Hello,

We fit out high pallet stores and want a driverless forklift of our own for very narrow aisles. Drivers for this work are hard to find, and night shifts stand idle. We would build about 60 trucks a year.

The aisles are 1,650 mm clear between the loads. The truck must store and fetch on both sides, up to 1,600 kg with its centre 600 mm from the fork heel, on beams from 400 to 8,000 mm high. Hand-over stands are 400 mm high too, so nothing is picked off the floor. Pallets are 1,200 mm deep and 800 or 1,000 mm wide, entered from the narrow end. At the aisle ends the truck must drive sideways and turn on the spot; there is room there to bring a load round to the other side. Doorways are 4,100 mm high and parking bays 3,900 mm deep.

It should travel at 1.5 m/s and raise a full load from bottom to top within 45 seconds. Count on 15 pallets an hour through an eight-hour shift on one charge, each with 60 m of travel and 4 m of lift. Our chargers are 48 V. The halls are dry, at 5 to 40 °C, with flat concrete that dips by up to 5 mm. No wheel or castor may press on it with more than 4 t, and the empty truck must stay under 9 t. ISO 3691-4 applies.

Our works is a steel fabrication shop. We have no machine that takes a whole frame or mast after welding, only a portable boring and facing head. At this number we won't pay for casting patterns or press dies. Parts and labour should come to no more than €120,000 a truck.

Please send us a proposal.

Regards,
Head of Production

## Design

## What the aisle and the load ask for

The aisle leaves 825 mm each side of its middle. A pallet set just inside the rack has its centre 1,475 mm from the truck's middle, so the load tilts the truck with 15.7 kN × 1.475 m = 23 kN m. The fork gear (estimated at 630 kg) brings this to 28 kN m. That sideways moment at 8 m governs mast, track width and weight.

## Where the load, the lift and the wheels go

| Question | Chosen | Rejected, and why |
|---|---|---|
| Place of the load | In a bay between two wheeled modules | Ahead of the front wheels: it would tilt the truck lengthwise and sideways at once, largely onto one castor |
| Reaching both sides | Head that traverses 1,300 mm and turns 180°, with standard forks | Telescopic forks: three sliding layers in a 100 mm pallet opening, a special item against the price aim |
| Mast | Three stages, 2,600 free lift + 5,400 | Two stages of this height: 2,600 + 2,700 = 5,300 mm |
| Omnidirectional drive | Two steered, driven wheels on the centre line, four castors | Four driven wheels: twice the motors and gearboxes for the same movements |

The fork pivot stands 1,800 mm behind the front skirt's corners. The castors stand at 360 and 2,845 mm, so the load's centre always lies between them.

## Keeping it upright

The castors swivel 620 mm from the middle and trail by 35, so after sideways travel the loaded side may bear at only 585 and the far side at 655. Each drive wheel carries about 12 kN: 10 from four springs and 2 from its own unit. That leaves the castors (7,100 + 1,600) × 9.81 − 2 × 12,000 = 61 kN, which resists 61 × 0.585 = 36 kN m, or 1.3 times the tilt. Without the 24 steel slabs (1.3 t) the ratio would be 1.0.

The worst castor carries about 58 % of (61 × 0.655 + 28)/1.24 kN, or 3.2 t. If the castor across from it hangs over a dip, it bears all 58 %: 3.6 t, or 4.2 if the truck weighs 8.1. That would overload the twin castors, rated at 3,850 kg, so weight must come off, or the frame be shown to twist with the floor.

## Driving on a frame that is never quite flat

Six wheels can't all bear on a rigid frame. Each drive seat therefore slides ±10 mm on four 40 mm posts, and the castors are shimmed on wheel scales.

- **Traction:** 440 N m on a 150 mm radius gives 2.9 kN per wheel. Rolling at 2 % takes 1.7 kN in all, so 4.1 kN accelerates 8.7 t at 0.5 m/s².
- **Steering on the spot:** 0.55 × 12 kN × 110/4 mm = 180 N m. The servo gives 570. A range of ±95° allows sideways travel.
- **Brakes:** 40 N m × 24 / 0.15 m = 6.4 kN per wheel, close to the grip at 0.55.

## Raising 1.6 t to 8 m

Two mast cylinders of 60 bore push the middle stage, and chains draw the inner stage up twice as far. They need (710 + 2 × 3,500) kg × 9.81 = 76 kN, with stage masses estimated; 160 bar gives 90. The free-lift cylinder of 85 bore needs 99 bar against the mast's 134, so it moves first without a sequence valve.

Rails are nested 160 × 60 × 18 channels. The carriage's rollers, 565 mm apart, take about 38 kN m fore and aft with the loaded forks half turned, or 34 kN each. Sideways, pads 743 mm apart take 28/0.743 = 38 kN, which is 9.5 MPa on greased acetal.

Hollow sections stiffen the outer and middle rails. Folded wraps with ribs tie the outer pair, and two stays plumb the mast.

## Reaching and turning without jamming

The head is only 190 mm wide, yet its load hangs 825 mm to the side. Rollers alone would let it cock. One upright shaft therefore carries two pinions in racks 510 mm apart. The racks hold the 14 kN m of load and forks with 27 kN each, and the shaft carries the twist between them.

- **Traverse:** 3.6 kN at 200 mm/s, so 6.5 s across.
- **Rotation:** 790 N m through a 2:1 spur pair.
- **Forks:** 125 × 50 mm arms see 4.7 kN m each, or 90 MPa.

Forks turn only after 1,800 mm of free lift, to pass over the rear module.

## Accuracy without a large mill

Plates are bored singly and then welded, so the joints must forgive error:

- Spherical roller bearings align themselves in the head.
- The traverse gearbox rides on its shaft, held by a rubber-bushed arm.
- Eccentric collars set the track rollers; shims set the side pads.
- The portable head faces and bores the drive posts' seats in the decks.

## What each family is made of

| Pieces | Material | Process |
|---|---|---|
| Belly plate, decks, keels, cross walls | S355, 20–25 mm | plasma, drill, weld |
| Skirts, walls, roofs | S235, 8–10 mm | laser, press brake |
| Counterweight slabs | S235, 50 mm | plasma |
| Mast rails and columns | S355 sections | saw, drill, weld |
| Wraps, ribs, ladders, lugs | S355 | laser or plasma, some bent |
| Gears, racks, shafts | 42CrMo4 | turn, hob or mill, harden |
| Traverse tracks and strips | 450 HB wear steel | plasma, laser |
| Slide pads | acetal | saw, mill |
| Nose covers | ABS | thermoformed |
| Lids, cabinet, cowl | DC01, 2 mm | laser, press brake |

With no dies or patterns, nearly all steel parts are flat, straight-bent, sawn or turned. Only the noses are curved both ways, and their two thermoforming moulds, for 60 covers a year from each, have still to be quoted.

Bought: motors, gearboxes, cylinders, chains, bearings, castors, forks, battery, sensors and controls.

## Power, hoses and cables

The battery holds 48 V × 350 Ah = 16.8 kWh. One pallet takes 12 kW for 18 s and 3.4 kW for 40 s, about 0.10 kWh. A shift of 120 pallets takes 12 kWh, and electronics 2.

Hose and cables pass over 80 mm radius pulleys beside the chains. An energy chain of 75 mm radius follows the head. Standing hydraulic lines are steel pipe, except the suction hose.

## Building and servicing it

1. Weld the frame, lower the slabs over their rods, close the modules and paint.
2. Fit castors, drive units, hydraulics, electrics and battery.
3. Bolt the outer mast down, lower the nested stages into it, and run in carriage and head.
4. Fit the forks, sensors and lids, then plumb the mast by its stays.

Drive units leave through the noses and the battery through the bay. The pump comes out with the drive unit in place. Side windows in the head give access to grease the pinions.

## Check against the brief

| Target | Verdict |
|---|---|
| 1,650 mm aisle | Met at rest: the furthest point is 791 mm from the middle, leaving 34 mm; what steering error and mast sway take of this is to be tested |
| Beams 400–8,000 mm | Met: fork tops run from 350 to 8,350; a pallet at 400 passes 122 above the side guards |
| 1,600 kg at 600 mm | Lift force met; stability at full height to be tested |
| Sideways travel, turning on the spot | Met: both drive wheels steer ±95°, and 90 are needed |
| 4,100 mm doorway | Met: 3,701 |
| 3,900 mm bay | Met: 3,475 |
| 1.5 m/s | Met with the mast lowered: 2,400/60/24 × π × 0.3 = 1.57 m/s; slower with it raised |
| Pallets 800 and 1,000 mm wide | Met: the forks stand 309 apart inside and 559 outside; an 800 mm Euro pallet is open from 145 to 600 |
| 48 V chargers | Met: 48 V battery, 200 A contact plate |
| Full lift in 45 s | Not shown yet: 22.6 litres through the 16 cm³ pump take 36 s at 2,360 rpm; its motor must be specified for this speed under load |
| Shift on one charge | To be tested: 14 of 16.8 kWh |
| 15 pallets an hour | To be timed: travel, lift and four traverses take 40 + 18 + 26 = 84 of 240 s; lowering, turning and positioning come on top |
| 5 mm dips | Drive wheels: met, ±10 mm. A dip under a castor sways the load about 32 mm at 8 m, which leaves a carried pallet 825 − 775 − 32 = 18 mm: how high it may travel must be worked out before release |
| 4 t per wheel | Open: about 3.2 t on a flat floor, or 3.6 if the truck weighs 8.1, but then 4.2 over a dip; to be tested once weight and frame are settled |
| Under 9 t | To be weighed: 7.1 t estimated; adding up the pieces gives about 8.1 |
| 5–40 °C, ISO 3691-4 | To be tested |
| €120,000 | Not costed: parts must be quoted and hours counted; two drive units and standard forks serve it |

Weak spots:

- While turning, a 1,000 mm pallet sweeps √(1,425² + 500²) − 650 = 860 mm from the middle and an 800 mm one 830 mm, so neither can turn inside the aisle.
- In an emergency stop the load and forks twist the pivot with about 2.1 kN m, and its brake holds 2.1: there is no margin, and a slip would swing the load into the rack. Before release the rotation motor needs a stronger brake than its 7 N m one, and its gearbox, spur teeth and bridge dowels must be checked for that brake's torque. The model still has the 7 N m brake.
- The raised mast bends fore and aft, so travel must slow with height.
- Rollers press the S355 tracks with up to about 820 MPa, when the mast is raised and the loaded forks stand half turned; S355 keeps flowing under rolling from about 4 × 345/√3 = 800, so the rails need a harder steel, and their wear needs a test.
- The welds at the middle stage's ties and at the sill knees are the ones to inspect.

design.py (build123d, millimetres) builds the pieces and their assembly, and ends with product, the parts list, where each made piece names the folder of its shop programs. Part 1 of 6:

FILE: design.py
"""Omnidirectional very narrow aisle forklift AGV: 1,600 kg to 8,000 mm, triplex mast, three-way fork head.

x runs across the truck to its right side, y from the front skirt's corners to the rear, z up from the floor.
"""
from contextlib import contextmanager
from functools import cache
from math import acos, atan2, cos, degrees, hypot, pi, radians, sin, tan

from build123d import *


# ---- Link frame
HALF, LENGTH = 775, 3150  # over the skirts' corners
DEPTH = {"front": 565, "rear": 505}  # of the two modules
RISE = {"front": 0, "rear": 155}  # the rear module is the taller
BAY = (DEPTH["front"], LENGTH - DEPTH["rear"])
PLATE, BELLY_Z, BELLY_T, SILL, SILL_WALL, SILL_X, FLOOR_T = 25, 90, 20, 120, 10, 640, 8
BELLY_TOP = BELLY_Z + BELLY_T
SILL_IN, SILL_OUT, SILL_TOP = SILL_X - SILL / 2, SILL_X + SILL / 2, BELLY_TOP + SILL
RIB_Y, RIB_T, KEEL_X, KEEL_END, TONGUE = (845, 1450, 2050), 15, 385, DEPTH["rear"] - PLATE, 320
KNEE_X, KNEE_L, KNEE_T, KNEE_TOE, SNIPE = 605, 400, 30, 10, 15  # the gusset on each sill's front end
TRUNK_X, TRUNK_Z, TRUNK_Y = 130, 147, 400  # cable way under the bay floor
GUARD_X, GUARD_Y, GUARD_Z, GUARD_T = 770, (610, 2620), (80, 278), 4
GUARD_MID, GUARD_EYES, GUARD_EYE_Z = sum(GUARD_Y) / 2, (-780, 780), 162
GUARD_STUDS = [(y, 205) for y in (-950, 0, 950)] + [(y, 103) for y in (-960, 960)]
GUARD_CUTBACK, GUARD_STRIP = (125, 225), (1900, 16, 98)  # at each end, and the height left there; the contact strip's length, width and height
LIFT_LUG, LIFT_LUG_X, LIFT_EYE = (145, SILL_TOP, 325), 735, (55, 270)
STRIP_LEAD = (GUARD_STRIP[0] / 2 - 20, GUARD_STRIP[2] + 3)

# ---- Modules: the front one is described
DECK_Z, SKIRT_Z, APRON_Z, SKIRT_T, SKIRT_R = 355, 215, 110, 10, 20
DECK_UNDER = DECK_Z - PLATE
CREASE = (407, -105)  # of the skirt, in plan
WALL_X, WALL_Y, WALL_T, WALL_R, LEAN = 765, 20, 8, 16, 3
EAVE, ROOF_X, SHOULDER, ROOF_SLOPE = 1428, 685, 45, 4
ROOF_Z = EAVE + WALL_X - ROOF_X + WALL_T * cos(radians(SHOULDER))
HATCH = {end: ((295, -10), (295, 440, 60), (495, 590, 30), (495, 1062 + rise, 20)) for end, rise in RISE.items()}  # behind the nose cover
RECESS_X, RECESS_Y, PIT_Y, PIT_CORNER_Y = 512, 335, 365, 410  # where the mast stands in the front module
LID = ((675, 2), (598, 92), (488, 106), (442, 132))
LID_T, PILLAR_D, LID_PILLARS = 2, 20, [(x, y) for x in (-400, 400) for y in (50, 200)]
PILLAR_H = LID[-1][1] - LID_T
DOOR_X, DOOR_TOP = 620, 1600
DOOR_SCREWS = [(x, z) for x in (-595, 595) for z in (385, 980, 1575)]
TRIM = ((504, 414), (662, 330, 25), (662, 107, 25), (505, 107), (505, 129), (620, 145, 8), (620, 313, 8), (504, 375))
LENSES = {"upper": ((506, 364), (582, 317), (582, 262), (506, 307)), "lower": ((506, 292), (582, 248), (582, 213), (506, 255))}
LAMP_AT, LAMP_PITCH = (544, 288), 190
SCANNER_AT, SCANNER_Z, SCANNER_PITCH = (708, 66), 108, 76  # its beam sweeps 55 above the floor, under the contact edge and the belly plate
EDGE_SCREWS, EDGE_Z, EDGE_BEAD = (-360, -120, 120, 360), 120, (80, APRON_Z, 22)
SKIRT_HOLES, LEDGE = {"front": ((160, 343), (500, 343)), "rear": ((85, 343), (425, 343))}, (500, WALL_X, 25)
RATING_PLATE, RATING_PLATES = (145, 84), ((318, 436), (318, 529))
GLAND_D, EDGE_LEAD, READER_LEAD, SIDE_LEAD = 16, (-230, -25), (-180, -25), {end: (737, depth - 55) for end, depth in DEPTH.items()}  # cable glands M16 x 1.5 under the decks
BUTTON_D, BUTTON_DOWN, BUTTON_Y = 22.5, 62, {"stop": 70, "key": 190, "reset": 280, "start": 360}  # IEC 60947 panel holes
BUTTON_KEY, BUTTON_PLATE, BUTTON_WELL, HORN_WELL = (3.2, 24.1), (74, 3), 50, 60  # their notch; the devices clamp 1 to 6 mm, so each sits in a thin plate over a wider hole
CONTACTS = {"Charging contact": ((160, 22), ((0, -44), (0, 44))), "Pilot contact": ((56, 14), ((-48, -10), (48, -10)))}
CONTACT_SCREWS = {"Charging contact": ((-60, 0), (60, 0)), "Pilot contact": ((0, 0),)}
TERMINAL_POST, TERMINAL_STUD, CABLE_LUG = (20, 40), (10, 20), (24, 4.5, 50)  # copper, in one piece with each charging contact; the lug's width, thickness and reach
VENT, VENTS = (235, 8), ((305, 970), (305, 1390))
HORN_AT, CHARGER_AT, CHARGER_H, CHARGER_HOLES = (334, 1378), (210, 471), 20, [(u, v) for u in (-118, 118) for v in (-55, 55)]

# ---- Nose cover: u across, v up the wall, d out from it
NOSE_WALL, NOSE_OUT, NOSE_R, NOSE_BEVEL, BROW_OUT, POCKET_DEEP = 6.4, 122, 2500, 0.6, 30, 12
NOSE_WAIST, NOSE_WIDE, NOSE_HIP, NOSE_CHEST, NOSE_EAVE = 440, 666, 427, 647, 1170
BROW_FOOT, BROW_EDGE, BROW_X, SCOOP_DEEP = 850, 932, 375, 28
NOSE_CORNER, NOSE_CROWN, NOSE_FALL, NOSE_EDGE_R, NOSE_BLEND = (200, 170), 130, 11, 38, 50
POCKETS, POCKET_SIZE = (270, 471), (624, 152)
NOSE_SCREWS = {"foot": (325, 60), "hip": (533, 557)}
NOSE_BUTTON_V, NOSE_CAMERA_V, BOSS_D, BOSS_FLOOR, WELL_D, LIMITER_D = 1016, 891, 40, 12, 23, 13

# ---- Wheels and drive units
WHEEL_Y, WHEEL_D, WHEEL_W, WHEEL_WEB, WHEEL_BOLTS = 140, 300, 110, (5, 20), (55, 5)
CASTOR_X, CASTOR_Y, CASTOR_D, CASTOR_W, CASTOR_GAP, TRAIL = 620, {"front": 360, "rear": 305}, 200, 90, 12, 35
CASTOR_PAD, CASTOR_SHIM_T = (286, 190, 50), 2
CASTOR_TOP, CASTOR_HALF = DECK_UNDER - CASTOR_PAD[2] - CASTOR_SHIM_T, CASTOR_W + CASTOR_GAP / 2
CASTOR_HOLES = [(x, y) for x in (-125, 125) for y in (-65, 65)]
TABLE_Z, TABLE_T, RING_H, SEAT_T, SPRING_TRAVEL = 372, 40, 40, 40, 10
RING_BORE, TABLE_PILOT, CENTRING_H = 146, (206, 3), 10  # the slewing ring is centred by its bores, on the turntable and under the seat
SEAT_Z = TABLE_Z + TABLE_T + RING_H
SEAT_TOP = SEAT_Z + SEAT_T
POSTS, POST_D, POST_SPIGOT, SPRING_D, SPRING_WIRE, SPRING_L, COLLAR = [(x, y) for x in (-320, 320) for y in (-45, 45)], 40, (25, 20), 82, 12, 170, 8
SLEEVE_D, SLEEVE_TOP, SEAT_BUSH = 60, 110, (POST_D, 44, 30)  # two lined bushes 120 apart take the tyre's moment
SPRING_COILS, SPRING_FREE = 7, 198  # 2.5 kN each: enough for the brakes at a grip of 0.55, and the rest of the weight steadies the truck on its castors
POST_SEAT = (74, 2)  # faced and bored into the deck after welding, so that the four posts stand parallel
POST_Z = DECK_Z - POST_SEAT[1]
POST_H = SEAT_TOP + COLLAR + SPRING_L - POST_Z
SPUR_M, PINION_TEETH, TABLE_TEETH, PIVOT_TEETH, SPUR_W = 4, 20, 80, 40, 50
STEER_X = SPUR_M * (PINION_TEETH + TABLE_TEETH) / 2
GEARBOX_BOLTS, OUTER_BOLTS, INNER_BOLTS, MOTOR_BOLTS, SERVO_BOLTS = (58, 6), (118, 8, 22.5), (88, 8, 22.5), (108, 4, 45), (69, 4)  # radius, count, first angle
LAYSHAFT_X, HELICAL, BEVEL = 80, 24 / 7, 7
STEER_STOP_R, STEER_STOP_D, STEER_STOPS, STEER_RANGE = 144, 23, (-14, 194), 95
GEARHEAD_H, BRAKE_H, SUN_D, SOCKET_Z = 110, 35, 18, 50
SERVO_L, SERVO_RATIO = {"Steering": 105, "Rotation": 105, "Traverse": 145}, {"Steering": 70, "Rotation": 150, "Traverse": 50}
SERVO_SHAFT, SERVO_PILOT, SERVO_FLANGE, MOTOR_PILOT, GEARBOX_PILOT = {"Steering": 32, "Rotation": 40}, 76, 12, 130, 80
GEARHEAD_D, GEARHEAD_BOLTS = {"Steering": 115, "Traverse": 115, "Rotation": 140}, {"Steering": SERVO_BOLTS, "Traverse": SERVO_BOLTS, "Rotation": (80, 4, 45)}

# ---- Counterweights, battery, hydraulics, electrics
SLAB_X, SLAB_Y, SLAB_STEP, SLAB_T, SLABS, TIE_RODS = (370, 715), (90, 490), 40, 50, 12, ((520, 190), (520, 430))
SHELF_Z, SHELF_T = DECK_Z + SLABS * SLAB_T, 12
BATTERY, BATTERY_Y, BATTERY_FEET = (880, 360, 520), 305, [(x, y) for x in (-465, 465) for y in (-60, 60)]
TANK_AT, TANK_FEET = (-555, 205), [(x, y) for x in (-172, 172) for y in (-80, 80)]
PUMP_AT, PUMP_FEET = (520, 195), [(x, y) for x in (-100, 100) for y in (-100, 100)]
VALVE_AT, VALVE_SIZE, VALVE_FEET = (660, 430), (110, 90, 130), ((0, -65), (0, 65))
VALVE_HATCH, VALVE_COVER_SCREWS = (595, 725, 385, 700), [(x, z) for x in (583, 737) for z in (400, 685)]
PANEL_T, PANEL_Z = 8, {"front": 1232, "rear": 640, "head": 1790}
PANEL_SIZE = {"front": (940, 340), "rear": (570, 370), "head": (360, 220)}
UNIT_SIZE = {"Inverter": (200, 150, 80), "Servo drive": (110, 150, 55), "Safety controller": (140, 110, 90), "Navigation computer": (210, 120, 60),
             "Converter": (160, 90, 55), "Contactor": (90, 100, 70), "Fuse block": (130, 70, 45), "Input module": (96, 60, 40), "Precharge unit": (96, 70, 45), "Branch fuses": (140, 70, 45),
             "Ethernet switch": (96, 60, 45), "Motion monitor": (72, 110, 90)}
PANEL_UNITS = {"front": [("Inverter", -300, -80), ("Inverter", 300, -80), ("Servo drive", 110, -80), ("Converter", -80, -90), ("Navigation computer", -300, 95), ("Safety controller", -80, 95),
                         ("Branch fuses", 300, 95), ("Ethernet switch", 420, 60), ("Motion monitor", 30, 95)],
               "rear": [("Inverter", -150, 70), ("Servo drive", 30, 70), ("Contactor", 180, 15), ("Fuse block", 180, 120), ("Input module", -180, -60), ("Contactor", 180, -100), ("Precharge unit", 30, -80)],
               "head": [("Servo drive", -110, 0), ("Servo drive", 110, 0), ("Input module", 0, 0), ("Ethernet switch", 0, 72)]}
BOARD, BOARD_AT, BOARD_HOLES, STANDOFF_H = (120, 80, 1.6), (130, 95), [(x, y) for x in (-55, 0, 55) for y in (-35, 35)], 10
BOARD_PLUGS = {"supply": (-38, 30), "feedback": (-18, 30), "channel A": (14, 30), "channel B": (40, 30), "valve": (-42, -31), "contactor A": (-20, -31), "torque off": (19, -31), "contactor B": (42, -31)}
HOSE_PORT, RAM_HOSE_PORT, CYLINDER_PORT_Z = (330, 800), (402, 900), 420  # in the recess wall and its side, and in the front bulkheads

# ---- Mast
GAP, PLAY = 0.5, 0.8  # beside welded lugs, and between a roller and the welded track that it does not bear on
RAIL_D, RAIL_W, RAIL_T, RAIL_Y = 160, 60, 18, 650
RAIL_FRONT, RAIL_BACK = RAIL_Y - RAIL_D / 2, RAIL_Y + RAIL_D / 2
MAST_X, OUTER_COLUMN = 495, (50, 150, 6, 9)  # a hollow section backs each outer rail: its width, depth, wall and corner
RAIL_PITCH = RAIL_W + 5
RAIL_X = {stage: MAST_X - OUTER_COLUMN[0] - k * RAIL_PITCH for k, stage in enumerate(("outer", "middle", "inner", "carriage"))}  # the back of each channel, and the carriage's cheeks
FOOT_TOP, MAST_TOP, CAP_T, STAGE_Z, STAGE_FOOT, STAGE_TOP = BELLY_TOP + PLATE, 3595, 30, 145, 180, 3645
THICK, FOOT_WELL = 40, (370, 760)  # of the mast's top plates and chain seats; the room under the inner stage
FOOT_BOLTS = [(s * x, y) for s in (-1, 1) for x, y in ((540, 700), (540, 775), (450, 775))]
HEEL_Y, HEEL_H, HEEL_T, HEEL_TOE = (660, 800), 200, 20, 15  # the gusset beside each outer column's foot
UPPER_WRAP, LOWER_WRAP, WRAP_SEAM, WRAP_FOOT = ((435, 320), 493, 12), ((417, 345), 482, 10), 2865, 950  # corner, x at the rail, thickness
TOP_WINDOW, WINDOW_X, WINDOWS = (68, 312, 3035, 3485), 315, ((1100, 1580), (1700, 2205), (2310, 2815))
THROAT = (RAIL_X["outer"] - RAIL_W + 1, 412, 30)  # the corner of the middle stage's way through the ribs
LOWER_RIBS, LOWER_RIB_T, UPPER_RIBS, CAP_BEAM = (1040, 1630), 15, (WRAP_SEAM, 2990), (700, 20, 100)
MIDDLE_COLUMN = (RAIL_W, 100, 10, 15)  # hollow sections on the middle rails' front flanges
TIE_H, TIE_HOLES, TIE_HOLE_D = 160, [(x, 0) for x in (-210, 0, 210)], 80
MIDDLE_TIE_X, MIDDLE_TIE_Y, MIDDLE_TIE_T = RAIL_X["middle"] - RAIL_T, (420, RAIL_FRONT - MIDDLE_COLUMN[1]), 8  # closed boxes
MIDDLE_TIES, RUNGS = [260 + 615 * k for k in (0, 0.5, 1, 2, 3, 4, 4.5, 5)], (290, 725, 1100, 1540, 1975, 2455, 2990, 3490)
LADDER_X, LADDER_WINDOW, LADDER_SEAM = RAIL_X["inner"] - 10, (190, 90), (RUNGS[2] + RUNGS[3]) / 2  # the windows' half width and corner
ROLLER_D, ROLLER_W, STUB_D, STUB_SHOULDER, STAGE_ROLLERS, CARRIAGE_ROLLERS = RAIL_D - 2 * RAIL_T - PLAY, 37, 50, 6, (265, 785), (345, 910)
# A pallet at full reach, 28 kN m, presses the carriage's pads with 38 kN, and a stage's foot and top pads with 8 kN lowered and 40 kN (9 MPa) at full lift
STAGE_PAD_Z, CARRIAGE_PADS, TOP_PAD_DROP = 172, (257, 1000), 18
PAD, PAD_LEAD_IN, PAD_SCREWS, PAD_LIMITER, PAD_WELL = (120, 45, 45), 3, ((-35, 0), (35, 0)), (18, 22), 21
PAD_ROOM = RAIL_PITCH - RAIL_T - GAP
SHIM_T, TOP_PAD, PAD_PIN_D = PAD_ROOM - PAD[2], (RAIL_D - 2 * (RAIL_T + GAP), PAD[1], PAD_ROOM), 16
TOP_ROLLER_Z, TOP_ROLLER_PLAY, CYLINDER_PLAY = {"outer": 3480, "middle": 3560}, 2, 3  # the rollers catch a stage's top before its cylinders meet their collars
HEAD_SCREW_Y = 68  # in the stage rails' top ends
CYLINDER_AT, CYLINDER_D, COLLAR_Z, MAST_STROKE = (535, 615), 70, 3410, 2700
RAM_Y, RAM_D, RAM_STROKE, RAM_COLLAR_Z, CROSSHEAD_Z = 670, 100, 1300, 1130, 2150
CYLINDER_BORE, RAM_BORE = (60, 50), (85, 60)  # bore and rod; the free lift needs less pressure and so goes first
CHAIN_R, SHEAVE_W, BEARING_W, AXLE_D, SHEAVE_BORE = 60, 36, 38, 40, 68
SHEAVE_X, SHEAVE_Y, SHEAVE_Z, RAM_SHEAVE_X, ANCHOR_Z = 215, 450, 3550, 95, 2210
PULLEY_R, PULLEY_RIM, PULLEY_W, KEEPER_GAP = 80, 90, 50, 4  # 7.5 cable diameters and more; the SAE 100R18 hose bends to 65
GROOVES = {8: -17, 10: -4, 16: 13}  # across a pulley, by the diameter that each takes
PULLEY_X, RAM_PULLEY_X = SHEAVE_X - (BEARING_W + PULLEY_W) / 2 - PLATE - 2 * GAP, RAM_SHEAVE_X + (BEARING_W + PULLEY_W) / 2 + GAP
YOKE_Z, ANCHOR_Y, MAST_LEAD = 600, 385, (350, 385)
ADJUSTER_Y, TAKE_UP, CHAIN = 380, 100, (27.5, 18)  # 2 % of a mast chain and 4 % of a free-lift chain; a BL634 over its pins and plates
ENCODER_PITCH, ENCODER_SIZE, INNER_ENCODER = 96, (58, 110), (-120, 670)
SWITCH_HOLES, SWITCHES = ((0, -20), (0, 20)), {"Slack chain switch": (110, 37), "Reference switch": (60, 25)}  # height and reach
MAST_SWITCH, CARRIAGE_SWITCH = (-285, ANCHOR_Y), (158, 680)  # reference switches on the anchor bar and the inner foot
SLACK_SWITCHES = {"mast": (SHEAVE_X - SWITCHES["Slack chain switch"][1], SHEAVE_Y + CHAIN_R), "ram": (RAM_SHEAVE_X - SWITCHES["Slack chain switch"][1], RAM_Y - CHAIN_R)}  # one beside each chain
STAY_X, STAY_TOP, STAY_OUT, STAY_FOOT_H, STAY_D, STAY_LUG_T, EYE_W = 372, (252, 2957), 35, 170, 40, 15, 31
STAY_SEAT, STAY_SPIGOT, STAY_THREAD, STAY_PIN_D = (50, 28), (22, 10), (24, 2), 25  # a stay pulls with up to 30 kN at full reach
PLUG_D, PLUG_HEAD, PLUG_FLATS, BALL_JOINT_L = 42, 50, (36, 30), 40
STAY_BEAM, STAY_BEAM_V, STAY_NOTCH, GUSSET_X, GUSSET_LEG = (1220, 60, 80), 1150, (65, 20), 502, 235
TOWER_X, TOWER_Y, TOWER_TUBE, TOWER_TOP = 97, 168, (60, 80, 4), 2255
TOWER_BOLTS = [(x, y) for x in (-155, 155) for y in (40, 130)]
HOOD_X, HOOD_Y, HOOD_T, HOOD_PILLARS = 144, (-86, 330), 3, [(x, y) for x in (-115, 115) for y in (-55, 300)]
LIDAR_Y, DOME_Y, LIDAR_BOLTS = 182, -20, (26, 4, 45)
ANTENNA_Y = 280
BEACON_SCREWS = ((-15, 0), (15, 0))
BEACON_AT, BEACON_REACH, BEACON_PLATE = (150, 3184), 85, (100, 120, 6)  # along the wrap's side and up; out from it

# ---- Carriage and fork head
FRAME_X, FRAME_Y, FRAME_Z, BEAM, BUFFER_H = 758, 990, (600, 1190), 80, 20
BEAM_Y = FRAME_Y + PLATE + BEAM  # the face that carries the racks
BEAM_Z = (FRAME_Z[0] + BEAM / 2, FRAME_Z[1] - BEAM / 2)
CHEEK_FOOT, CHEEK_TOP, CHEEK_HEEL = 230, STAGE_TOP - BUFFER_H - 2 * RAM_STROKE, 820  # its top meets the buffers at full free lift
CHEEK_IN, TIE_ARM_X, LOWER_TIE_Z, UPPER_TIE_T, WEB_T = RAIL_X["carriage"] - PLATE, 190, CARRIAGE_PADS[0] - THICK / 2, 30, 8
DUCT_Y, DUCT_W, DUCT_H, DUCT_R, DUCT_END, DUCT_WALL = 955, 58, 26, 75, (10, 40), 12  # the energy chain; both its ends lie so far right of their body's middle
TROUGH_Z, TROUGH_T, DUCT_SCREWS = 1175, 3, [(sum(DUCT_END) / 2, DUCT_Y + s * (DUCT_W - DUCT_WALL) / 2) for s in (-1, 1)]
DUCT_BEND = (-10, DUCT_Y, TROUGH_Z + TROUGH_T + DUCT_H / 2 + DUCT_R)  # it rolls 650 to the left, and stays inside the carriage's end
TRACK, RACK_W, RACK_H, RACK_M, RACK_PINION_TEETH, RACK_GAPS = (25, 45), 70, 60, 6, 20, 80
RACK_SCREWS = [s * x for s in (-1, 1) for x in (75, 285, 370, 535, 700)]
DOWEL, STRIP_T, STRIP_SCREWS = (16, 40), 8, [(s * x, -3) for s in (-1, 1) for x in (130, 450, 670)]
SHAFT_Y = BEAM_Y + RACK_H - RACK_M + RACK_M * RACK_PINION_TEETH / 2
END_T, END_SCREWS, EDGE_SCREW_Z, BUFFER_AT = 10, (-20, 20), (780, 1010), (1055, 780)
END_HOLES = [(BEAM_Y - BEAM / 2 + y, z) for y in END_SCREWS for z in BEAM_Z] + [(FRAME_Y + PLATE / 2, z) for z in EDGE_SCREW_Z]
HEAD_X, HEAD_HALF, HEAD_T, HEAD_Z, LUG_T, LUG_Z = 650, 95, 12, 510, 40, 1000
HEAD_IN, HEAD_FLOOR, HEAD_Y, TOE_Y = HEAD_HALF - HEAD_T, HEAD_Z + LUG_T, BEAM_Y + 5, 1340
TRAVERSE = 2 * HEAD_X
CAM_D, CAM_W, CAM_X, ROOF_PLATE_Z, BRACKET_T = 72, 29, 52, 1240, 8
CARTRIDGE_D, CARTRIDGE_T, CARTRIDGE_BOLTS, CARTRIDGE_SEAT = 134, 25, (74, 8, 22.5), 15  # the pinions pass through its bore in the roof
CAM_STUD, CAM_COLLAR, CAM_MID = (24, 49.5), (28, 22), 0.8 + CAM_W / 2  # NUKRE 72: its collar, 1 mm eccentric, sets play and mesh, and is drawn centred
CAM_Y = {"top": BEAM_Y - TRACK[0] - CAM_D / 2, "keeper": BEAM_Y - TRACK[0] - CAM_D / 2 - PLAY, "thrust": BEAM_Y + CAM_D / 2}
UPLIFT_PLAY = 1.2  # set by the collars, which make up for 2 mm of error in the welded beams; these rollers bear only if the forks are set down hard
CAM_Z = {"weight": FRAME_Z[0] + BEAM + STRIP_T + CAM_D / 2, "uplift": FRAME_Z[1] - BEAM - STRIP_T - CAM_D / 2 - UPLIFT_PLAY}
WEAR_T, WEAR_Y = 25, BEAM_Y + 12.5 + PLAY
ARM_T, ARM_Y, ARM_POST_D, ARM_BUSH = 15, 1345, 30, (16, 40, 20)  # the torque arm and its rubber bush
ARM_Z = ROOF_PLATE_Z + CAP_T + CARTRIDGE_T + (ARM_BUSH[2] - ARM_T) / 2
HEAD_WALL_Y, ROOF_END, SHAFT_TOP = SHAFT_Y + 90, 1385, ARM_Z + ARM_T + 60
SHAFT_BEARING, SHAFT_SEAT, SHAFT_END, PINION_HUB, SPACER_T = (50, 90, 28), 60, 35, (30, 45), 5  # bearing BS2-2210; the hub's inner and outer end
PINION_END = RACK_W / 2 + PINION_HUB[1]
SHAFT_FOOT = BEAM_Z[0] - PINION_END - SPACER_T - SHAFT_BEARING[2]
PIVOT_Y, PIVOT_D, PIVOT_END, HUB_HALF, HUB_T, HUB_Z = 1800, 80, 70, 85, 50, (562, 896, 946)
PIVOT_BEARING, BEARING_LEDGE, LEDGE_D, GEAR_HUB = (PIVOT_D, 140, 40), 8, 126, 38  # bearing BS2-2216
GEAR_Z, PIVOT_FOOT = LUG_Z + BEARING_LEDGE + PIVOT_BEARING[2], HEAD_Z + BEARING_LEDGE - 0.9
GEAR_TOP, TURN_PINION_L, PINION_BUSH = GEAR_Z + GEAR_HUB + SPUR_W, 125, (60, 65, 30)
TURN_Y = PIVOT_Y - SPUR_M * (PINION_TEETH + PIVOT_TEETH) / 2
BRIDGE_Z, BRIDGE_SCREWS = GEAR_TOP + 4, [(x, y) for x in (-67.5, 67.5) for y in (1568, 1600)]
BRIDGE_DOWEL, BRIDGE_DOWELS = (12, 40), [(x, TURN_Y) for x, _ in BRIDGE_SCREWS[::2]]  # drilled from the pinion's bush after welding; they take the teeth's 26 kN in a safety stop
SERVO_REACH = {"Steering": SEAT_TOP - TABLE_Z + (SPUR_W - TABLE_T) / 2, "Rotation": BRIDGE_Z + PLATE - GEAR_TOP + TURN_PINION_L}  # from the gearbox's face to the pinion's far end
PINION_L = {"Steering": SPUR_W, "Rotation": TURN_PINION_L}
TURN_BUFFER, COWL_SCREWS, SERVICE_SCREWS = (1450, 715), ((1560, 1060), (1680, 1060), (1680, 895)), [(y, z) for y in (1240, 1400) for z in (600, 1060)]
SERVICE_WINDOW = (1260, 1380, 620, 980, 50)
SIDE_WINDOW, SIDE_HOLES = (1590, 1645, 625, 690, 10), [(1568, z) for z in (745, 785, 825)]
FLOOR_SCREWS, PIVOT_SCREWS = [(x, SHAFT_Y + y) for x in (-60, 60) for y in (-38, 38)], [(y, z) for y in (-36, 36) for z in (600, 960)]
CABINET_Y, CABINET_Z, SHEET, LEDGE_Y, LEDGE_SCREWS = (1000, 1472), (1382, 1962), 2, (1060, 1410), (-45, 45)
CABINET_PORTS, CAMERA_LEAD, CAMERA_CLIP = ((58, 1025), (-54, 1340)), (0, 1312), (12, 1640)
HINGE_Y, HINGE_Z, HINGE_H, LATCH_AT, DOOR_EDGE = 1028, (1465, 1885), 12, (1420, 1668), 1454
COWL = ((1482, 1458), (1800, 1458), (1905, 1358), (1905, 1070))
SPINE, CARRIER_BAR, CARRIER_T, CARRIER_W = (100, 40, 200), (15, 90), 20, 800
LIP, LIP_FLANK, NOTCH_W, NOTCH_PITCH = 16, 20, 16, 50  # ISO 2328 class 2
FORK, FORK_Z, FORK_Y = (1200, 125, 50), 300, 217
CARRIER_Z, LIP_H = (FORK_Z + 76, FORK_Z + 76 + 407), 13  # ISO 2328 class 2A
CARRIER_X = SPINE[0] + SPINE[1] + CARRIER_BAR[0] + CARRIER_T  # from the pivot to the carrier's face
FORK_CAMERA_Z, CAMERA_LEAD_Z, RACK_CAMERA_AT = FORK_Z + 260, FORK_Z + 188, (737, 920)
FORK_STOPS = [(s * (CARRIER_W / 2 - 20), CARRIER_Z[1] - 45) for s in (-1, 1)]

# ---- Fits and fastenings
SPIGOT, RUN, SLIP, PRESS = 0.12, 0.06, 0.03, 0.04  # on the shaft's diameter
SHAFT_SEATS, PIVOT_SEAT = [d + 0.015 for d in (SHAFT_BEARING[0], SHAFT_SEAT)], PIVOT_BEARING[1] - 0.03  # ISO 286 m5, ground, and N7
PINION_JOURNAL, PAD_PIN_BORE = PINION_BUSH[0] - RUN, PAD_PIN_D - SLIP  # reamed under size, so that the m6 pin is always tight
WELDED_BORE, ROOT_R = 0.2, 0.8  # more room in a bore that is welded in line with another; the fillet at a loaded shaft's shoulder
CLEAR = {3: 3.4, 4: 4.5, 5: 5.5, 6: 6.6, 8: 9, 10: 11, 12: 13.5, 16: 17.5, 20: 22}  # ISO 273
KEYS = {25: (8, 7, 4, 36), 32: (10, 8, 5, 45), 35: (10, 8, 5, 56), 40: (12, 8, 5, 110), 60: (18, 11, 7, 140), 70: (20, 12, 7.5, 80), 80: (22, 14, 9, 100)}  # DIN 6885: width, height, depth in the shaft, length
BACKLASH, CLAMP_D = 0.3, 7  # plates are screwed to the mill's table through their 7 mm holes
CUT, BASE = Mode.SUBTRACT, (Align.CENTER, Align.CENTER, Align.MIN)


# ================================================================ Sketches and features
def outline(*corners):
    """A face through corners (x, y) or (x, y, radius)."""
    points, runs = [Vector(*c[:2]) for c in corners], []
    for k, corner in enumerate(corners):
        here = points[k]
        back, on = (points[k - 1] - here).normalized(), (points[(k + 1) % len(points)] - here).normalized()
        if len(corner) > 2 and corner[2]:
            r, half = corner[2], acos(back.dot(on)) / 2
            runs.append((here + back * (r / tan(half)), here + (back + on).normalized() * (r / sin(half) - r), here + on * (r / tan(half))))
        else:
            runs.append((here,))
    edges = []
    for run, following in zip(runs, runs[1:] + runs[:1]):
        if len(run) > 1:
            edges.append(Edge.make_three_point_arc(*run))
        if (run[-1] - following[0]).length > 1e-6:
            edges.append(Edge.make_line(run[-1], following[0]))
    face = Face(Wire(edges))
    return face if face.normal_at().Z > 0 else -face


def both(*corners):
    """The right half's corners, followed by their mirror images."""
    return [*corners, *((-c[0], *c[1:]) for c in reversed(corners))]


def oblong(x0, x1, y0, y1, r=0):
    return outline((x0, y0, r), (x1, y0, r), (x1, y1, r), (x0, y1, r))


def window(at, w, h, r):
    return oblong(at[0] - w / 2, at[0] + w / 2, at[1] - h / 2, at[1] + h / 2, r)


def circle_of(radius, count, first=0, about=(0, 0)):
    return [(about[0] + radius * cos(radians(first + 360 * k / count)), about[1] + radius * sin(radians(first + 360 * k / count))) for k in range(count)]


def folded(path, t, r):
    """The section of a sheet bent along a path with inside radius r; the metal lies left of the path."""
    points = [Vector(*p) for p in path]
    ways = [(b - a).normalized() for a, b in zip(points, points[1:])]
    near, far = [], []
    for point, a, b in zip(points, ways[:1] + ways, ways + ways[-1:]):
        turn = round(a.cross(b).Z, 6)
        other = point + Vector(-a.Y - b.Y, a.X + b.X) * (t / (1 + a.dot(b)))
        near.append((point.X, point.Y, turn and r + t * (turn > 0)))
        far.append((other.X, other.Y, turn and r + t * (turn < 0)))
    return outline(*near, *reversed(far))


def facet(a, b):
    """The upright plane through a and b in plan: x from a to b, y up, z to the right of that way."""
    return Plane((*a, 0), (b[0] - a[0], b[1] - a[1], 0), (b[1] - a[1], a[0] - b[0], 0))


def seen(plane, *point):
    local = plane.to_local_coords(Vector(*point))
    return local.X, local.Y


def bend(on, a, b, angle, r, t):
    """Bends a sheet down at its edge a to b. The sheet lies under the plane and right of that edge. Gives the flange's plane."""
    start, end = on.from_local_coords(a), on.from_local_coords(b)
    edge = Plane(start, end - start, on.z_dir)
    axis = Axis(start - on.z_dir * (r + t), start - end)
    revolve(Face(Wire.make_polygon([start, end, end - on.z_dir * t, start - on.z_dir * t])), axis, angle)
    normal = edge.z_dir * cos(radians(angle)) + edge.y_dir * sin(radians(angle))
    return Plane(axis.position + normal * (r + t), edge.x_dir, normal)


def block(x0, x1, y0, y1, z0, z1, r=0, mode=Mode.ADD):
    extrude(Plane.XY.offset(z0) * oblong(x0, x1, y0, y1, r), z1 - z0, mode=mode)


def rounds(d, z0, z1, points=((0, 0),), on=Plane.XY, mode=Mode.ADD):
    with Locations(*(on.location * Pos(x, y, z0) for x, y in points)):
        Cylinder(d / 2, z1 - z0, align=BASE, mode=mode)


def holes(d, z0, z1, points=((0, 0),), on=Plane.XY):
    rounds(d, z0, z1, points, on, CUT)


def turned(*steps, edge=0.5, mode=Mode.ADD):
    """Revolves steps (diameter, from, to) about z, with a chamfer at each end; cut, it is a stepped bore with chamfered mouths."""
    line = [(d / 2, z) for d, z0, z1 in steps for z in (z0, z1)]
    if edge:
        (r0, z0), (r1, z1), off = line[0], line[-1], edge if mode == CUT else -edge
        line = [(r0 + off, z0), (r0, z0 + edge), *line[1:-1], (r1, z1 - edge), (r1 + off, z1)]
    revolve(Plane.XZ * outline((0, line[0][1]), *line, (0, line[-1][1])), Axis.Z, mode=mode)


def root_fillets(part, *corners):
    """Rounds a shaft's inside corners, each (diameter, height)."""
    fillet([e for e in part.edges().filter_by(GeomType.CIRCLE) for d, z in corners if abs(2 * e.radius - d) + abs(e.arc_center.Z - z) < 0.001], ROOT_R)


def teeth(module, count):
    """An involute spur gear of 20 degrees, with a tooth on +x."""
    pitch = module * count / 2
    base, tip, root = pitch * cos(radians(20)), pitch + module, pitch - 1.25 * module
    involute = lambda r: tan(acos(base / r)) - acos(base / r)
    half = lambda r: (pi * module / 2 - BACKLASH) / (2 * pitch) + involute(pitch) - involute(max(r, base))
    polar = lambda r, a: Vector(r * cos(a), r * sin(a))
    start, step, edges = max(base, root + 0.4 * module), 2 * pi / count, []
    flank, flare = [start + (tip - start) * f for f in (0, 0.4, 1)], min(0.28, 0.42 * (start - root) / module) * module / pitch  # the hob leaves the root flared
    for a in (k * step for k in range(count)):
        edges += [Edge.make_three_point_arc(*(polar(r, a + side * half(r)) for r in flank)) for side in (-1, 1)]
        edges += [Edge.make_three_point_arc(*(polar(start + (root - start) * f, a + side * (half(start) + flare * f ** 2.3)) for f in (0, 0.6, 1))) for side in (-1, 1)]
        edges.append(Edge.make_three_point_arc(polar(tip, a - half(tip)), polar(tip, a), polar(tip, a + half(tip))))
        edges.append(Edge.make_three_point_arc(polar(root, a + half(start) + flare), polar(root, a + step / 2), polar(root, a + step - half(start) - flare)))
    face = Face(Wire.combine(edges)[0])
    return face if face.normal_at().Z > 0 else -face


def keyway_top(d):
    return d / 2 + KEYS[d][1] - KEYS[d][2] + 0.3


def keyway(d, z0, z1):
    """In a hub, on +x."""
    block(0, keyway_top(d), -KEYS[d][0] / 2, KEYS[d][0] / 2, z0, z1, mode=CUT)


def keyseat(d, z):
    """In a shaft, on +x, about height z."""
    w, h, deep, length = KEYS[d]
    extrude(Plane.YZ.offset(d / 2 - deep) * window((0, z), w, length, w / 2), h, mode=CUT)


# ================================================================ Places
def level(z):
    return Pos(0, 0, z)


def across(y):
    """For a plate drawn in x and z; its thickness runs from y toward the front."""
    return Plane.XZ.offset(-y).location


def along(x):
    """For a plate drawn in y and z; its thickness runs from x to the right."""
    return Plane.YZ.offset(x).location


def pair(x, t):
    """Right and left of a plate whose inner face lies at x."""
    return [along(x), along(-x - t)]


def aimed(at, way):
    return Plane(at, z_dir=way).location


MODULE = {"front": Location(), "rear": Pos(0, LENGTH) * Rot(0, 0, 180)}
FACE = Plane((0, WALL_Y, DECK_Z), (1, 0, 0), (0, -cos(radians(LEAN)), sin(radians(LEAN))))  # the outside of the end wall


def roof_plane(end):
    """The roof's top, from where it meets the end wall."""
    z = ROOF_Z + RISE[end]
    y = WALL_Y + (z - DECK_Z) * tan(radians(LEAN)) + WALL_T / cos(radians(LEAN))
    return Plane((0, y, z), (1, 0, 0), (0, -sin(radians(ROOF_SLOPE)), cos(radians(ROOF_SLOPE))))


def roof_run(end, y, under=WALL_T):
    """How far along the roof a line so far under its top reaches y."""
    return (y - roof_plane(end).origin.Y - under * sin(radians(ROOF_SLOPE))) / cos(radians(ROOF_SLOPE))


def shoulder_seat(side, which):
    """A button's place on the roof's shoulder."""
    a = radians(SHOULDER)
    return Plane((side * (ROOF_X + BUTTON_DOWN * cos(a)), BUTTON_Y[which], -BUTTON_DOWN * sin(a)), (0, 1, 0), (side * sin(a), 0, cos(a)))


# ================================================================ Link frame
@cache
def make_belly_plate():
    tongue, front, rear = KEEL_X + PLATE, BAY[0] - PLATE, BAY[1] + PLATE
    with BuildPart() as p:
        extrude(outline(*both((tongue, TONGUE), (tongue, front), (SILL_OUT, front), (SILL_OUT, rear), (tongue, rear), (tongue, LENGTH - TONGUE))), BELLY_T)
        holes(20, 0, BELLY_T, FOOT_BOLTS)
    return p.part


@cache
def make_sill():
    with BuildPart() as p:
        extrude(window((0, 0), SILL, SILL, 15), BAY[1] - BAY[0])
        extrude(window((0, 0), SILL - 2 * SILL_WALL, SILL - 2 * SILL_WALL, 5), BAY[1] - BAY[0], mode=CUT)
    return p.part


def trunk_slots():
    for x in (-TRUNK_X, TRUNK_X):
        extrude(window((x, TRUNK_Z), 120, 40, 20), PLATE, mode=CUT)


@cache
def make_floor_rib():
    with BuildPart() as p:
        extrude(oblong(-SILL_IN, SILL_IN, BELLY_TOP, SILL_TOP), RIB_T)
        trunk_slots()
    return p.part


CROSS_WALL_END = ((SILL_OUT, BELLY_TOP), (SILL_OUT, SKIRT_Z), (HALF - SKIRT_T - 1.5, SKIRT_Z + 15), (HALF - SKIRT_T - 1.5, DECK_UNDER))


@cache
def make_front_cross_wall():
    with BuildPart() as p:
        extrude(outline(*CROSS_WALL_END, (RAIL_X["middle"] + 10, DECK_UNDER), (RAIL_X["middle"] + 10, BELLY_TOP)), PLATE)
    return p.part


@cache
def make_rear_cross_wall():
    with BuildPart() as p:
        extrude(outline(*both(*CROSS_WALL_END)), PLATE)
        trunk_slots()
    return p.part


@cache
def make_bay_floor():
    with BuildPart() as p:
        extrude(oblong(20 - SILL_OUT, SILL_OUT - 20, RIB_Y[0] - RIB_T, BAY[1]), FLOOR_T)
    return p.part


@cache
def make_keel():
    """Butts on its module's cross wall; the mast's middle stage comes down between the front pair."""
    with BuildPart() as p:
        extrude(oblong(CREASE[1] + 15, KEEL_END, BELLY_TOP, DECK_UNDER), PLATE)
    return p.part


@cache
def make_sill_knee():
    """Leads the front deck's thrust into the sill and the bay floor; its corners clear their welds."""
    height, step = DECK_Z - SILL_TOP, RIB_Y[0] - RIB_T - BAY[0]
    with BuildPart() as p:
        extrude(outline((0, SNIPE), (SNIPE, 0), (step - SNIPE, 0), (step, FLOOR_T), (KNEE_L, FLOOR_T), (KNEE_L, FLOOR_T + KNEE_TOE), (KNEE_TOE, height), (0, height)), KNEE_T)
    return p.part


@cache
def make_castor_pad():
    w, d, t = CASTOR_PAD
    with BuildPart() as p:
        extrude(window((0, 0), w, d, 25), t)
        holes(16, 0, t, CASTOR_HOLES)
    return p.part


@cache
def make_castor_shim():
    """Its thickness is picked on four wheel scales, so that the castors share the weight of the welded frame."""
    with BuildPart() as p:
        extrude(window((0, 0), *CASTOR_PAD[:2], 25), CASTOR_SHIM_T)
        holes(CLEAR[16], 0, CASTOR_SHIM_T, CASTOR_HOLES)
    return p.part


@cache
def make_guard_stud():
    length = GUARD_X - GUARD_T - SILL_OUT
    with BuildPart() as p:
        rounds(20, 0, length)
        holes(8, length - 16, length)
    return p.part


GUARD_FACE = Plane.YZ.offset(GUARD_X)


@cache
def make_side_guard():
    low, high = GUARD_Z
    with BuildPart() as p:
        section = folded([(SILL_OUT + 25, low), (GUARD_X, low), (GUARD_X, high - 30), (GUARD_X - 30, high), (SILL_OUT + 5, high)], GUARD_T, 5)
        extrude(Plane.XZ * section, GUARD_MID - GUARD_Y[0], both=True)
        holes(CLEAR[10], -GUARD_T, 0, GUARD_STUDS, GUARD_FACE)
        holes(7, -GUARD_T, 0, both(STRIP_LEAD), GUARD_FACE)
        for y in GUARD_Y:
            block(SILL_OUT, HALF, y - GUARD_MID - GUARD_CUTBACK[0], y - GUARD_MID + GUARD_CUTBACK[0], GUARD_CUTBACK[1], high, mode=CUT)
        for y in GUARD_EYES:
            extrude(GUARD_FACE * window((y, GUARD_EYE_Z), 150, 36, 18), -GUARD_T, mode=CUT)
            holes(CLEAR[6], -GUARD_T, 0, [(y + s * LAMP_PITCH / 2, GUARD_EYE_Z) for s in (-1, 1)], GUARD_FACE)
    return p.part


@cache
def make_lifting_lug():
    length, low, high = LIFT_LUG
    with BuildPart() as p:
        extrude(outline((0, low), (length, low), (length, low + 35, 15), (length - 60, high, 30), (0, high)), PLATE)
        holes(25, 0, PLATE, [LIFT_EYE])
    return p.part


@cache
def make_bay_ledge():
    with BuildPart() as p:
        Box(LEDGE[1] - LEDGE[0], LEDGE[2], PLATE, align=BASE)
    return p.part


# ================================================================ Modules
def skirt_path(end):
    return [(-HALF, DEPTH[end]), (-HALF, 0), (-CREASE[0], CREASE[1]), CREASE, (HALF, 0), (HALF, DEPTH[end])]


def skirt(end):
    """The apron is cut away at the corners, where the scanners look out."""
    with BuildPart() as p:
        extrude(Plane.XY.offset(APRON_Z) * folded(skirt_path(end), SKIRT_T, SKIRT_R), DECK_Z - APRON_Z)
        cutaway = facet(CREASE, (HALF, 0)) * outline((255, APRON_Z), (295, SKIRT_Z, 15), (900, SKIRT_Z), (900, APRON_Z))
        for side in (cutaway, cutaway.mirror(Plane.YZ)):
            extrude(side, 700, both=True, mode=CUT)
        holes(6, -SKIRT_T, 0, [(x, EDGE_Z) for x in EDGE_SCREWS], Plane.XZ.offset(-CREASE[1]))
        holes(11, -HALF, HALF, SKIRT_HOLES[end], Plane.YZ)
    return p.part


@cache
def make_front_skirt():
    return skirt("front")


@cache
def make_rear_skirt():
    return skirt("rear")


def shifted(points, by):
    return [(x + by[0], y + by[1]) for x, y in points]


def deck_glands(end):
    return [*both(SCANNER_AT, SIDE_LEAD[end]), EDGE_LEAD, READER_LEAD]


def deck_blank(end):
    """Fills the skirt, and carries castors, spring posts and all that stands in the module."""
    slant = atan2(-CREASE[1], HALF - CREASE[0])
    edge = [(CREASE[0] - SKIRT_T * tan(slant / 2), CREASE[1] + SKIRT_T, SKIRT_R + 5), (HALF - SKIRT_T, SKIRT_T * tan(pi / 4 - slant / 2), SKIRT_R + 5), (HALF - SKIRT_T, DEPTH[end])]
    pit = [(RAIL_X["middle"] + 10, DEPTH[end]), (RAIL_X["middle"] + 10, PIT_CORNER_Y, 15), (300, PIT_CORNER_Y), (240, PIT_Y, 30)]
    with BuildPart() as p:
        extrude(outline(*both(*edge, *(pit if end == "front" else []))), PLATE)
        holes(356, 0, PLATE, [(0, WHEEL_Y)])
        holes(104, 0, PLATE, [(STEER_X, WHEEL_Y)])
        holes(CLAMP_D, 0, PLATE, both((250, 20), (250, 260)))
        holes(GLAND_D, 0, PLATE, deck_glands(end))
        if end == "front":
            holes(10, 0, PLATE, shifted(TANK_FEET, TANK_AT) + shifted(PUMP_FEET, PUMP_AT) + shifted(VALVE_FEET, VALVE_AT))
        else:
            for x in (-TRUNK_X, TRUNK_X):
                extrude(window((x, TRUNK_Y), 120, 60, 30), PLATE, mode=CUT)
    return p.part


def deck(end):
    blank, posts = deck_blank(end), shifted(POSTS, (0, WHEEL_Y))
    with BuildPart() as p:
        add(blank)
        holes(POST_SPIGOT[0], 0, PLATE, posts)
        holes(POST_SEAT[0], PLATE - POST_SEAT[1], PLATE, posts)
    return p.part


@cache
def make_front_deck():
    return deck("front")


@cache
def make_rear_deck():
    return deck("rear")


def eave_at(end, y):
    roof = roof_plane(end)
    return roof.origin.Z - (ROOF_Z - EAVE) / cos(radians(ROOF_SLOPE)) + (y - roof.origin.Y) * tan(radians(ROOF_SLOPE))


def lens_outline(which, side=1):
    return outline(*((side * u, v, 5) for u, v in LENSES[which]))

def wall(end):
    """The leaning end wall and both sides, bent from one plate."""
    flat, foot = WALL_X - WALL_T - WALL_R, (WALL_T + WALL_R) * tan(radians(LEAN))
    top = seen(FACE, *roof_plane(end).origin)[1]
    corner = top - (ROOF_Z - EAVE)
    with BuildPart() as p:
        extrude(FACE * outline(*both((flat, foot), (flat, corner), (flat - 10, corner), (flat - 10, top - (flat - 10 - ROOF_X)), (ROOF_X, top))), -WALL_T)
        for side in (-1, 1):
            a, b = ((side * flat, v) for v in (corner, foot)[::side])
            flank = bend(FACE, a, b, 90, WALL_R, WALL_T)
            y = FACE.from_local_coords((0, corner, -WALL_T - WALL_R)).Y + 12
            rim = [seen(flank, 0, DEPTH[end], DECK_Z), seen(flank, 0, DEPTH[end], eave_at(end, DEPTH[end])), seen(flank, 0, y, eave_at(end, y))]
            extrude(flank * outline((0, 0), (corner - foot, 0), *rim[::side]), -WALL_T)
            for which in LENSES:
                extrude(FACE * lens_outline(which, side), -WALL_T, mode=CUT)
            holes(6, -WALL_T, 0, [(side * LAMP_AT[0], LAMP_AT[1] + s * LAMP_PITCH / 2) for s in (-1, 1)], FACE)
        extrude(FACE * outline(*both(*HATCH[end])), -WALL_T, mode=CUT)
        holes(8, -WALL_T, 0, both(*NOSE_SCREWS.values()), FACE)
        if end == "front":
            holes(HORN_WELL, WALL_X - WALL_T, WALL_X, [HORN_AT], Plane.YZ)
        else:
            holes(6, -WALL_X, WALL_T - WALL_X, shifted(CHARGER_HOLES, CHARGER_AT), Plane.YZ)
            extrude(Plane.YZ.offset(-WALL_X) * window(CHARGER_AT, 190, 126, 8), WALL_T, mode=CUT)
            for at in VENTS:
                extrude(Plane.YZ * window(at, *VENT, VENT[1] / 2), HALF, both=True, mode=CUT)
    return p.part


@cache
def make_front_wall():
    return wall("front")


@cache
def make_rear_wall():
    return wall("rear")


def roof(end):
    """Its shoulders come down on the side walls, and carry the buttons."""
    a = radians(SHOULDER)
    setback = (WALL_R + WALL_T) * tan(a / 2)
    flat, leg, run = ROOF_X - setback, (WALL_X - ROOF_X) / cos(a) - setback, roof_run(end, DEPTH[end] - WALL_T, WALL_T + 5)
    ahead, short = 70 * tan(radians(LEAN + ROOF_SLOPE)), run - roof_run(end, DEPTH[end] - WALL_T, ROOF_Z - EAVE)
    with BuildPart() as p:
        extrude(oblong(-flat, flat, 0, run), -WALL_T)
        shoulder = bend(Plane.XY, (-flat, 0), (-flat, run), SHOULDER, WALL_R, WALL_T)
        extrude(shoulder * outline((0, 0), (run, 0), (run - short, leg), (-ahead, leg)), -WALL_T)
        mirror(about=Plane.YZ)
        for side, which in buttons(end):
            holes(BUTTON_WELL, -WALL_T, 0, on=shoulder_seat(side, which))
        if end == "front":
            block(-RECESS_X, RECESS_X, roof_run(end, RECESS_Y - WALL_T), run + 50, -WALL_T, 0, 20, CUT)
            holes(8, -WALL_T, 0, TOWER_BOLTS)
            holes(40, -WALL_T, 0, both((TOWER_X, roof_run(end, TOWER_Y))))
    return p.part


def buttons(end):
    return [(-1, "stop"), (1, "stop")] + [(-1, which) for which in ("key", "reset", "start") if end == "rear"]


@cache
def make_front_roof():
    return roof("front")


@cache
def make_rear_roof():
    return roof("rear")


def notched_disc(d, t):
    """With an IEC 60947 hole, whose notch keeps the device from turning."""
    with BuildPart() as p:
        rounds(d, 0, t)
        holes(BUTTON_D, 0, t)
        block(0, BUTTON_KEY[1] - BUTTON_D / 2, -BUTTON_KEY[0] / 2, BUTTON_KEY[0] / 2, 0, t, mode=CUT)
    return p.part


@cache
def make_button_plate():
    return notched_disc(*BUTTON_PLATE)


@cache
def make_nose_button_plate():
    """Glued behind the cover; it is the stop button's yellow ground."""
    return notched_disc(BUTTON_PLATE[0] - 4, BUTTON_PLATE[1])


def bulkhead_edge(end):
    """Up the side wall, over the shoulder and along the lid."""
    eave = eave_at(end, DEPTH[end] - WALL_T)
    top = eave + ROOF_Z - EAVE
    return [(WALL_X - WALL_T, DECK_Z), (WALL_X - WALL_T, eave + 12), (ROOF_X, top - LID_T), *((x, top + z - LID_T) for x, z in LID)]


@cache
def make_front_bulkhead():
    edge = bulkhead_edge("front")[:-2]
    with BuildPart() as p:
        extrude(outline(*edge, (RECESS_X - WALL_T, edge[-1][1] + 12), (RECESS_X - WALL_T, DECK_Z)), WALL_T)
        holes(30, 0, WALL_T, [(CYLINDER_AT[0] + 5, CYLINDER_PORT_Z)])
        extrude(oblong(*VALVE_HATCH, 15), WALL_T, mode=CUT)  # to the valve block and the cylinders' pipes
        holes(6, 0, WALL_T, VALVE_COVER_SCREWS)
    return p.part


@cache
def make_valve_cover():
    x0, x1, z0, z1 = VALVE_HATCH
    with BuildPart() as p:
        extrude(oblong(x0 - 22, x1 + 22, z0 - 15, z1 + 15, 8), 3)
        holes(CLEAR[6], 0, 3, VALVE_COVER_SCREWS)
    return p.part


@cache
def make_rating_plate():
    with BuildPart() as p:
        extrude(window((0, 0), *RATING_PLATE, 6), 1)
    return p.part


def panel_holes(which):
    w, h = PANEL_SIZE[which]
    return [(x * (w / 2 - 15), y * (h / 2 - 15)) for x in (-1, 1) for y in (-1, 1)]


@cache
def make_rear_bulkhead():
    with BuildPart() as p:
        extrude(outline(*both(*bulkhead_edge("rear"))), WALL_T)
        extrude(oblong(50 - DOOR_X, DOOR_X - 50, SHELF_Z - 20, DOOR_TOP - 30, 12), WALL_T, mode=CUT)  # the battery comes out here
        holes(8, 0, WALL_T, DOOR_SCREWS)
        holes(6, 0, WALL_T, shifted(panel_holes("rear"), (0, PANEL_Z["rear"])))
    return p.part


@cache
def make_recess_wall():
    y, back = RECESS_Y - WALL_T, DEPTH["front"] - WALL_T
    with BuildPart() as p:
        extrude(Plane.XY.offset(DECK_Z) * folded([(-RECESS_X, back), (-RECESS_X, y), (RECESS_X, y), (RECESS_X, back)], WALL_T, WALL_R), ROOF_Z + 115 - DECK_Z)
        holes(6, -WALL_T, 0, shifted(panel_holes("front"), (0, PANEL_Z["front"])), Plane.XZ.offset(-y))
        holes(40, RECESS_X - WALL_T, RECESS_X, [RAM_HOSE_PORT], Plane.YZ)
        for at in both(HOSE_PORT):
            extrude(Plane.XZ.offset(-y) * window(at, 130, 200, 40), -WALL_T, mode=CUT)
    return p.part


@cache
def make_battery_door():
    with BuildPart() as p:
        extrude(oblong(-DOOR_X, DOOR_X, DECK_Z + 5, DOOR_TOP, 6), 3)
        holes(CLEAR[8], 0, 3, DOOR_SCREWS)
    return p.part


@cache
def make_pillar():
    with BuildPart() as p:
        rounds(PILLAR_D, 0, PILLAR_H)
        holes(8, PILLAR_H - 16, PILLAR_H)
    return p.part


def lid(end):
    start, run = 10, roof_run(end, DEPTH[end] - WALL_T) - 1
    with BuildPart() as p:
        extrude(Plane.XZ.offset(-run) * folded(both(*LID), LID_T, 6), run - start)
        holes(CLEAR[10], PILLAR_H, PILLAR_H + 5, LID_PILLARS)
        if end == "front":
            notch = roof_run(end, RECESS_Y - WALL_T) - 2
            (x1, z1), (x2, z2) = LID[1:3]
            square = (z2 - z1) / (x1 - x2)  # the notch's sides stand square to the sheet
            extrude(Plane.XZ.offset(-run) * outline(*both((RECESS_X + 3 - 20 * square, z2 - 20), (RECESS_X + 3 + 40 * square, z2 + 40))), run - notch, mode=CUT)
            for x in (-TOWER_X, TOWER_X):
                block(x - 33, x + 33, roof_run(end, TOWER_Y - TOWER_TUBE[1] / 2) + 5, notch + 20, PILLAR_H, PILLAR_H + 5, 8, CUT)
            holes(100, PILLAR_H, PILLAR_H + 5, both((STAY_X, -10)))  # it lifts past the stay feet's collars
    return p.part


@cache
def make_front_lid():
    return lid("front")


@cache
def make_rear_lid():
    return lid("rear")


@cache
def make_lamp_trim():
    with BuildPart() as p:
        extrude(outline(*TRIM), 3)
    return p.part


def lens(which):
    with BuildPart() as p:
        extrude(Face(lens_outline(which).outer_wire().offset_2d(-0.4)), 10, (0, 0, 1))
    return p.part


@cache
def make_upper_lens():
    return lens("upper")


@cache
def make_lower_lens():
    return lens("lower")


@cache
def make_scanner_bracket():
    h = DECK_UNDER - SCANNER_Z
    with BuildPart() as p:
        extrude(Plane.YZ * folded([(-46, h), (-46, 0), (30, 0)], 8, 12), 48, both=True)
        extrude(Plane.XZ.offset(46) * window((0, 46), 50, 18, 9), -8, mode=CUT)  # clear of the bend
        holes(6, 0, 8, both((SCANNER_PITCH / 2, 0)))
        holes(22, 0, 8)
    return p.part


@cache
def make_reader_stirrup():
    """Of stainless steel, which leaves the floor magnets' field alone; the sensor looks through its window."""
    with BuildPart() as p:
        extrude(Plane.XZ * folded([(-95, 125), (-95, 0), (95, 0), (95, 125)], 6, 12), 20, both=True)
        extrude(window((0, 0), 76, 24, 5), 6, mode=CUT)
        holes(6, 0, 6, both((ENCODER_PITCH / 2, 0)))
    return p.part


# ================================================================ Nose covers
def nose_depth(u, v, proud=0):
    """How far the nose's upright barrel stands out from the leaning wall."""
    return (NOSE_OUT - NOSE_R + ((NOSE_R + proud) ** 2 - u * u) ** 0.5 + v * sin(radians(LEAN))) / cos(radians(LEAN))


def barrel(proud):
    """The solid behind a barrel that stands so much prouder."""
    upright = Plane((0, 0, 0), (0, -sin(radians(LEAN)), cos(radians(LEAN))), (-1, 0, 0))
    about = Axis(upright.from_local_coords((NOSE_OUT - NOSE_R, 0)), upright.y_dir)
    return Solid.revolve((upright * oblong(-400, NOSE_OUT + proud, -400, 1900)).rotate(about, -22), 44, about)


def draped(face, proud):
    """A face's outline laid on the barrel."""
    spots = lambda edge: (edge.position_at(k / 6) for k in range(7))
    return Wire([Edge.make_spline([Vector(q.X, q.Y, nose_depth(q.X, q.Y, proud)) for q in spots(e)]) for e in face.outer_wire().order_edges()])


def terrace(*sections):
    """A ruled solid through outlines, each (face, how proud of the barrel); the first and last are flat, at that distance from the wall."""
    flat = lambda face, d: Wire([Edge.make_spline([e.position_at(k / 6) + Vector(0, 0, d) for k in range(7)]) for e in face.outer_wire().order_edges()])
    return Solid.make_loft([flat(*sections[0]), *(draped(*s) for s in sections[1:-1]), flat(*sections[-1])], ruled=True)


def creases(body):
    """The sharp edges on the side that shows."""
    faces, found = [(f, f.edges()) for f in body.faces()], []
    for edge in body.edges():
        spot = edge.position_at(0.5)
        a, b = (f.normal_at(spot) for f, edges in faces if any(edge.is_same(e) for e in edges))
        if a.get_angle(b) > 3 and min(a.Z, b.Z) > 0.1:
            found.append(edge)
    return found


def blended(body, step, w):
    """Rounds the crest and the foot of a step in the barrel."""
    crest = lambda q: q.Z > nose_depth(q.X, q.Y, step / 2 - w)
    body = body.solid()
    body = body.fillet(NOSE_BLEND - w, [e for e in creases(body) if crest(e.position_at(0.5))])
    return body.fillet(NOSE_BLEND + w, creases(body))
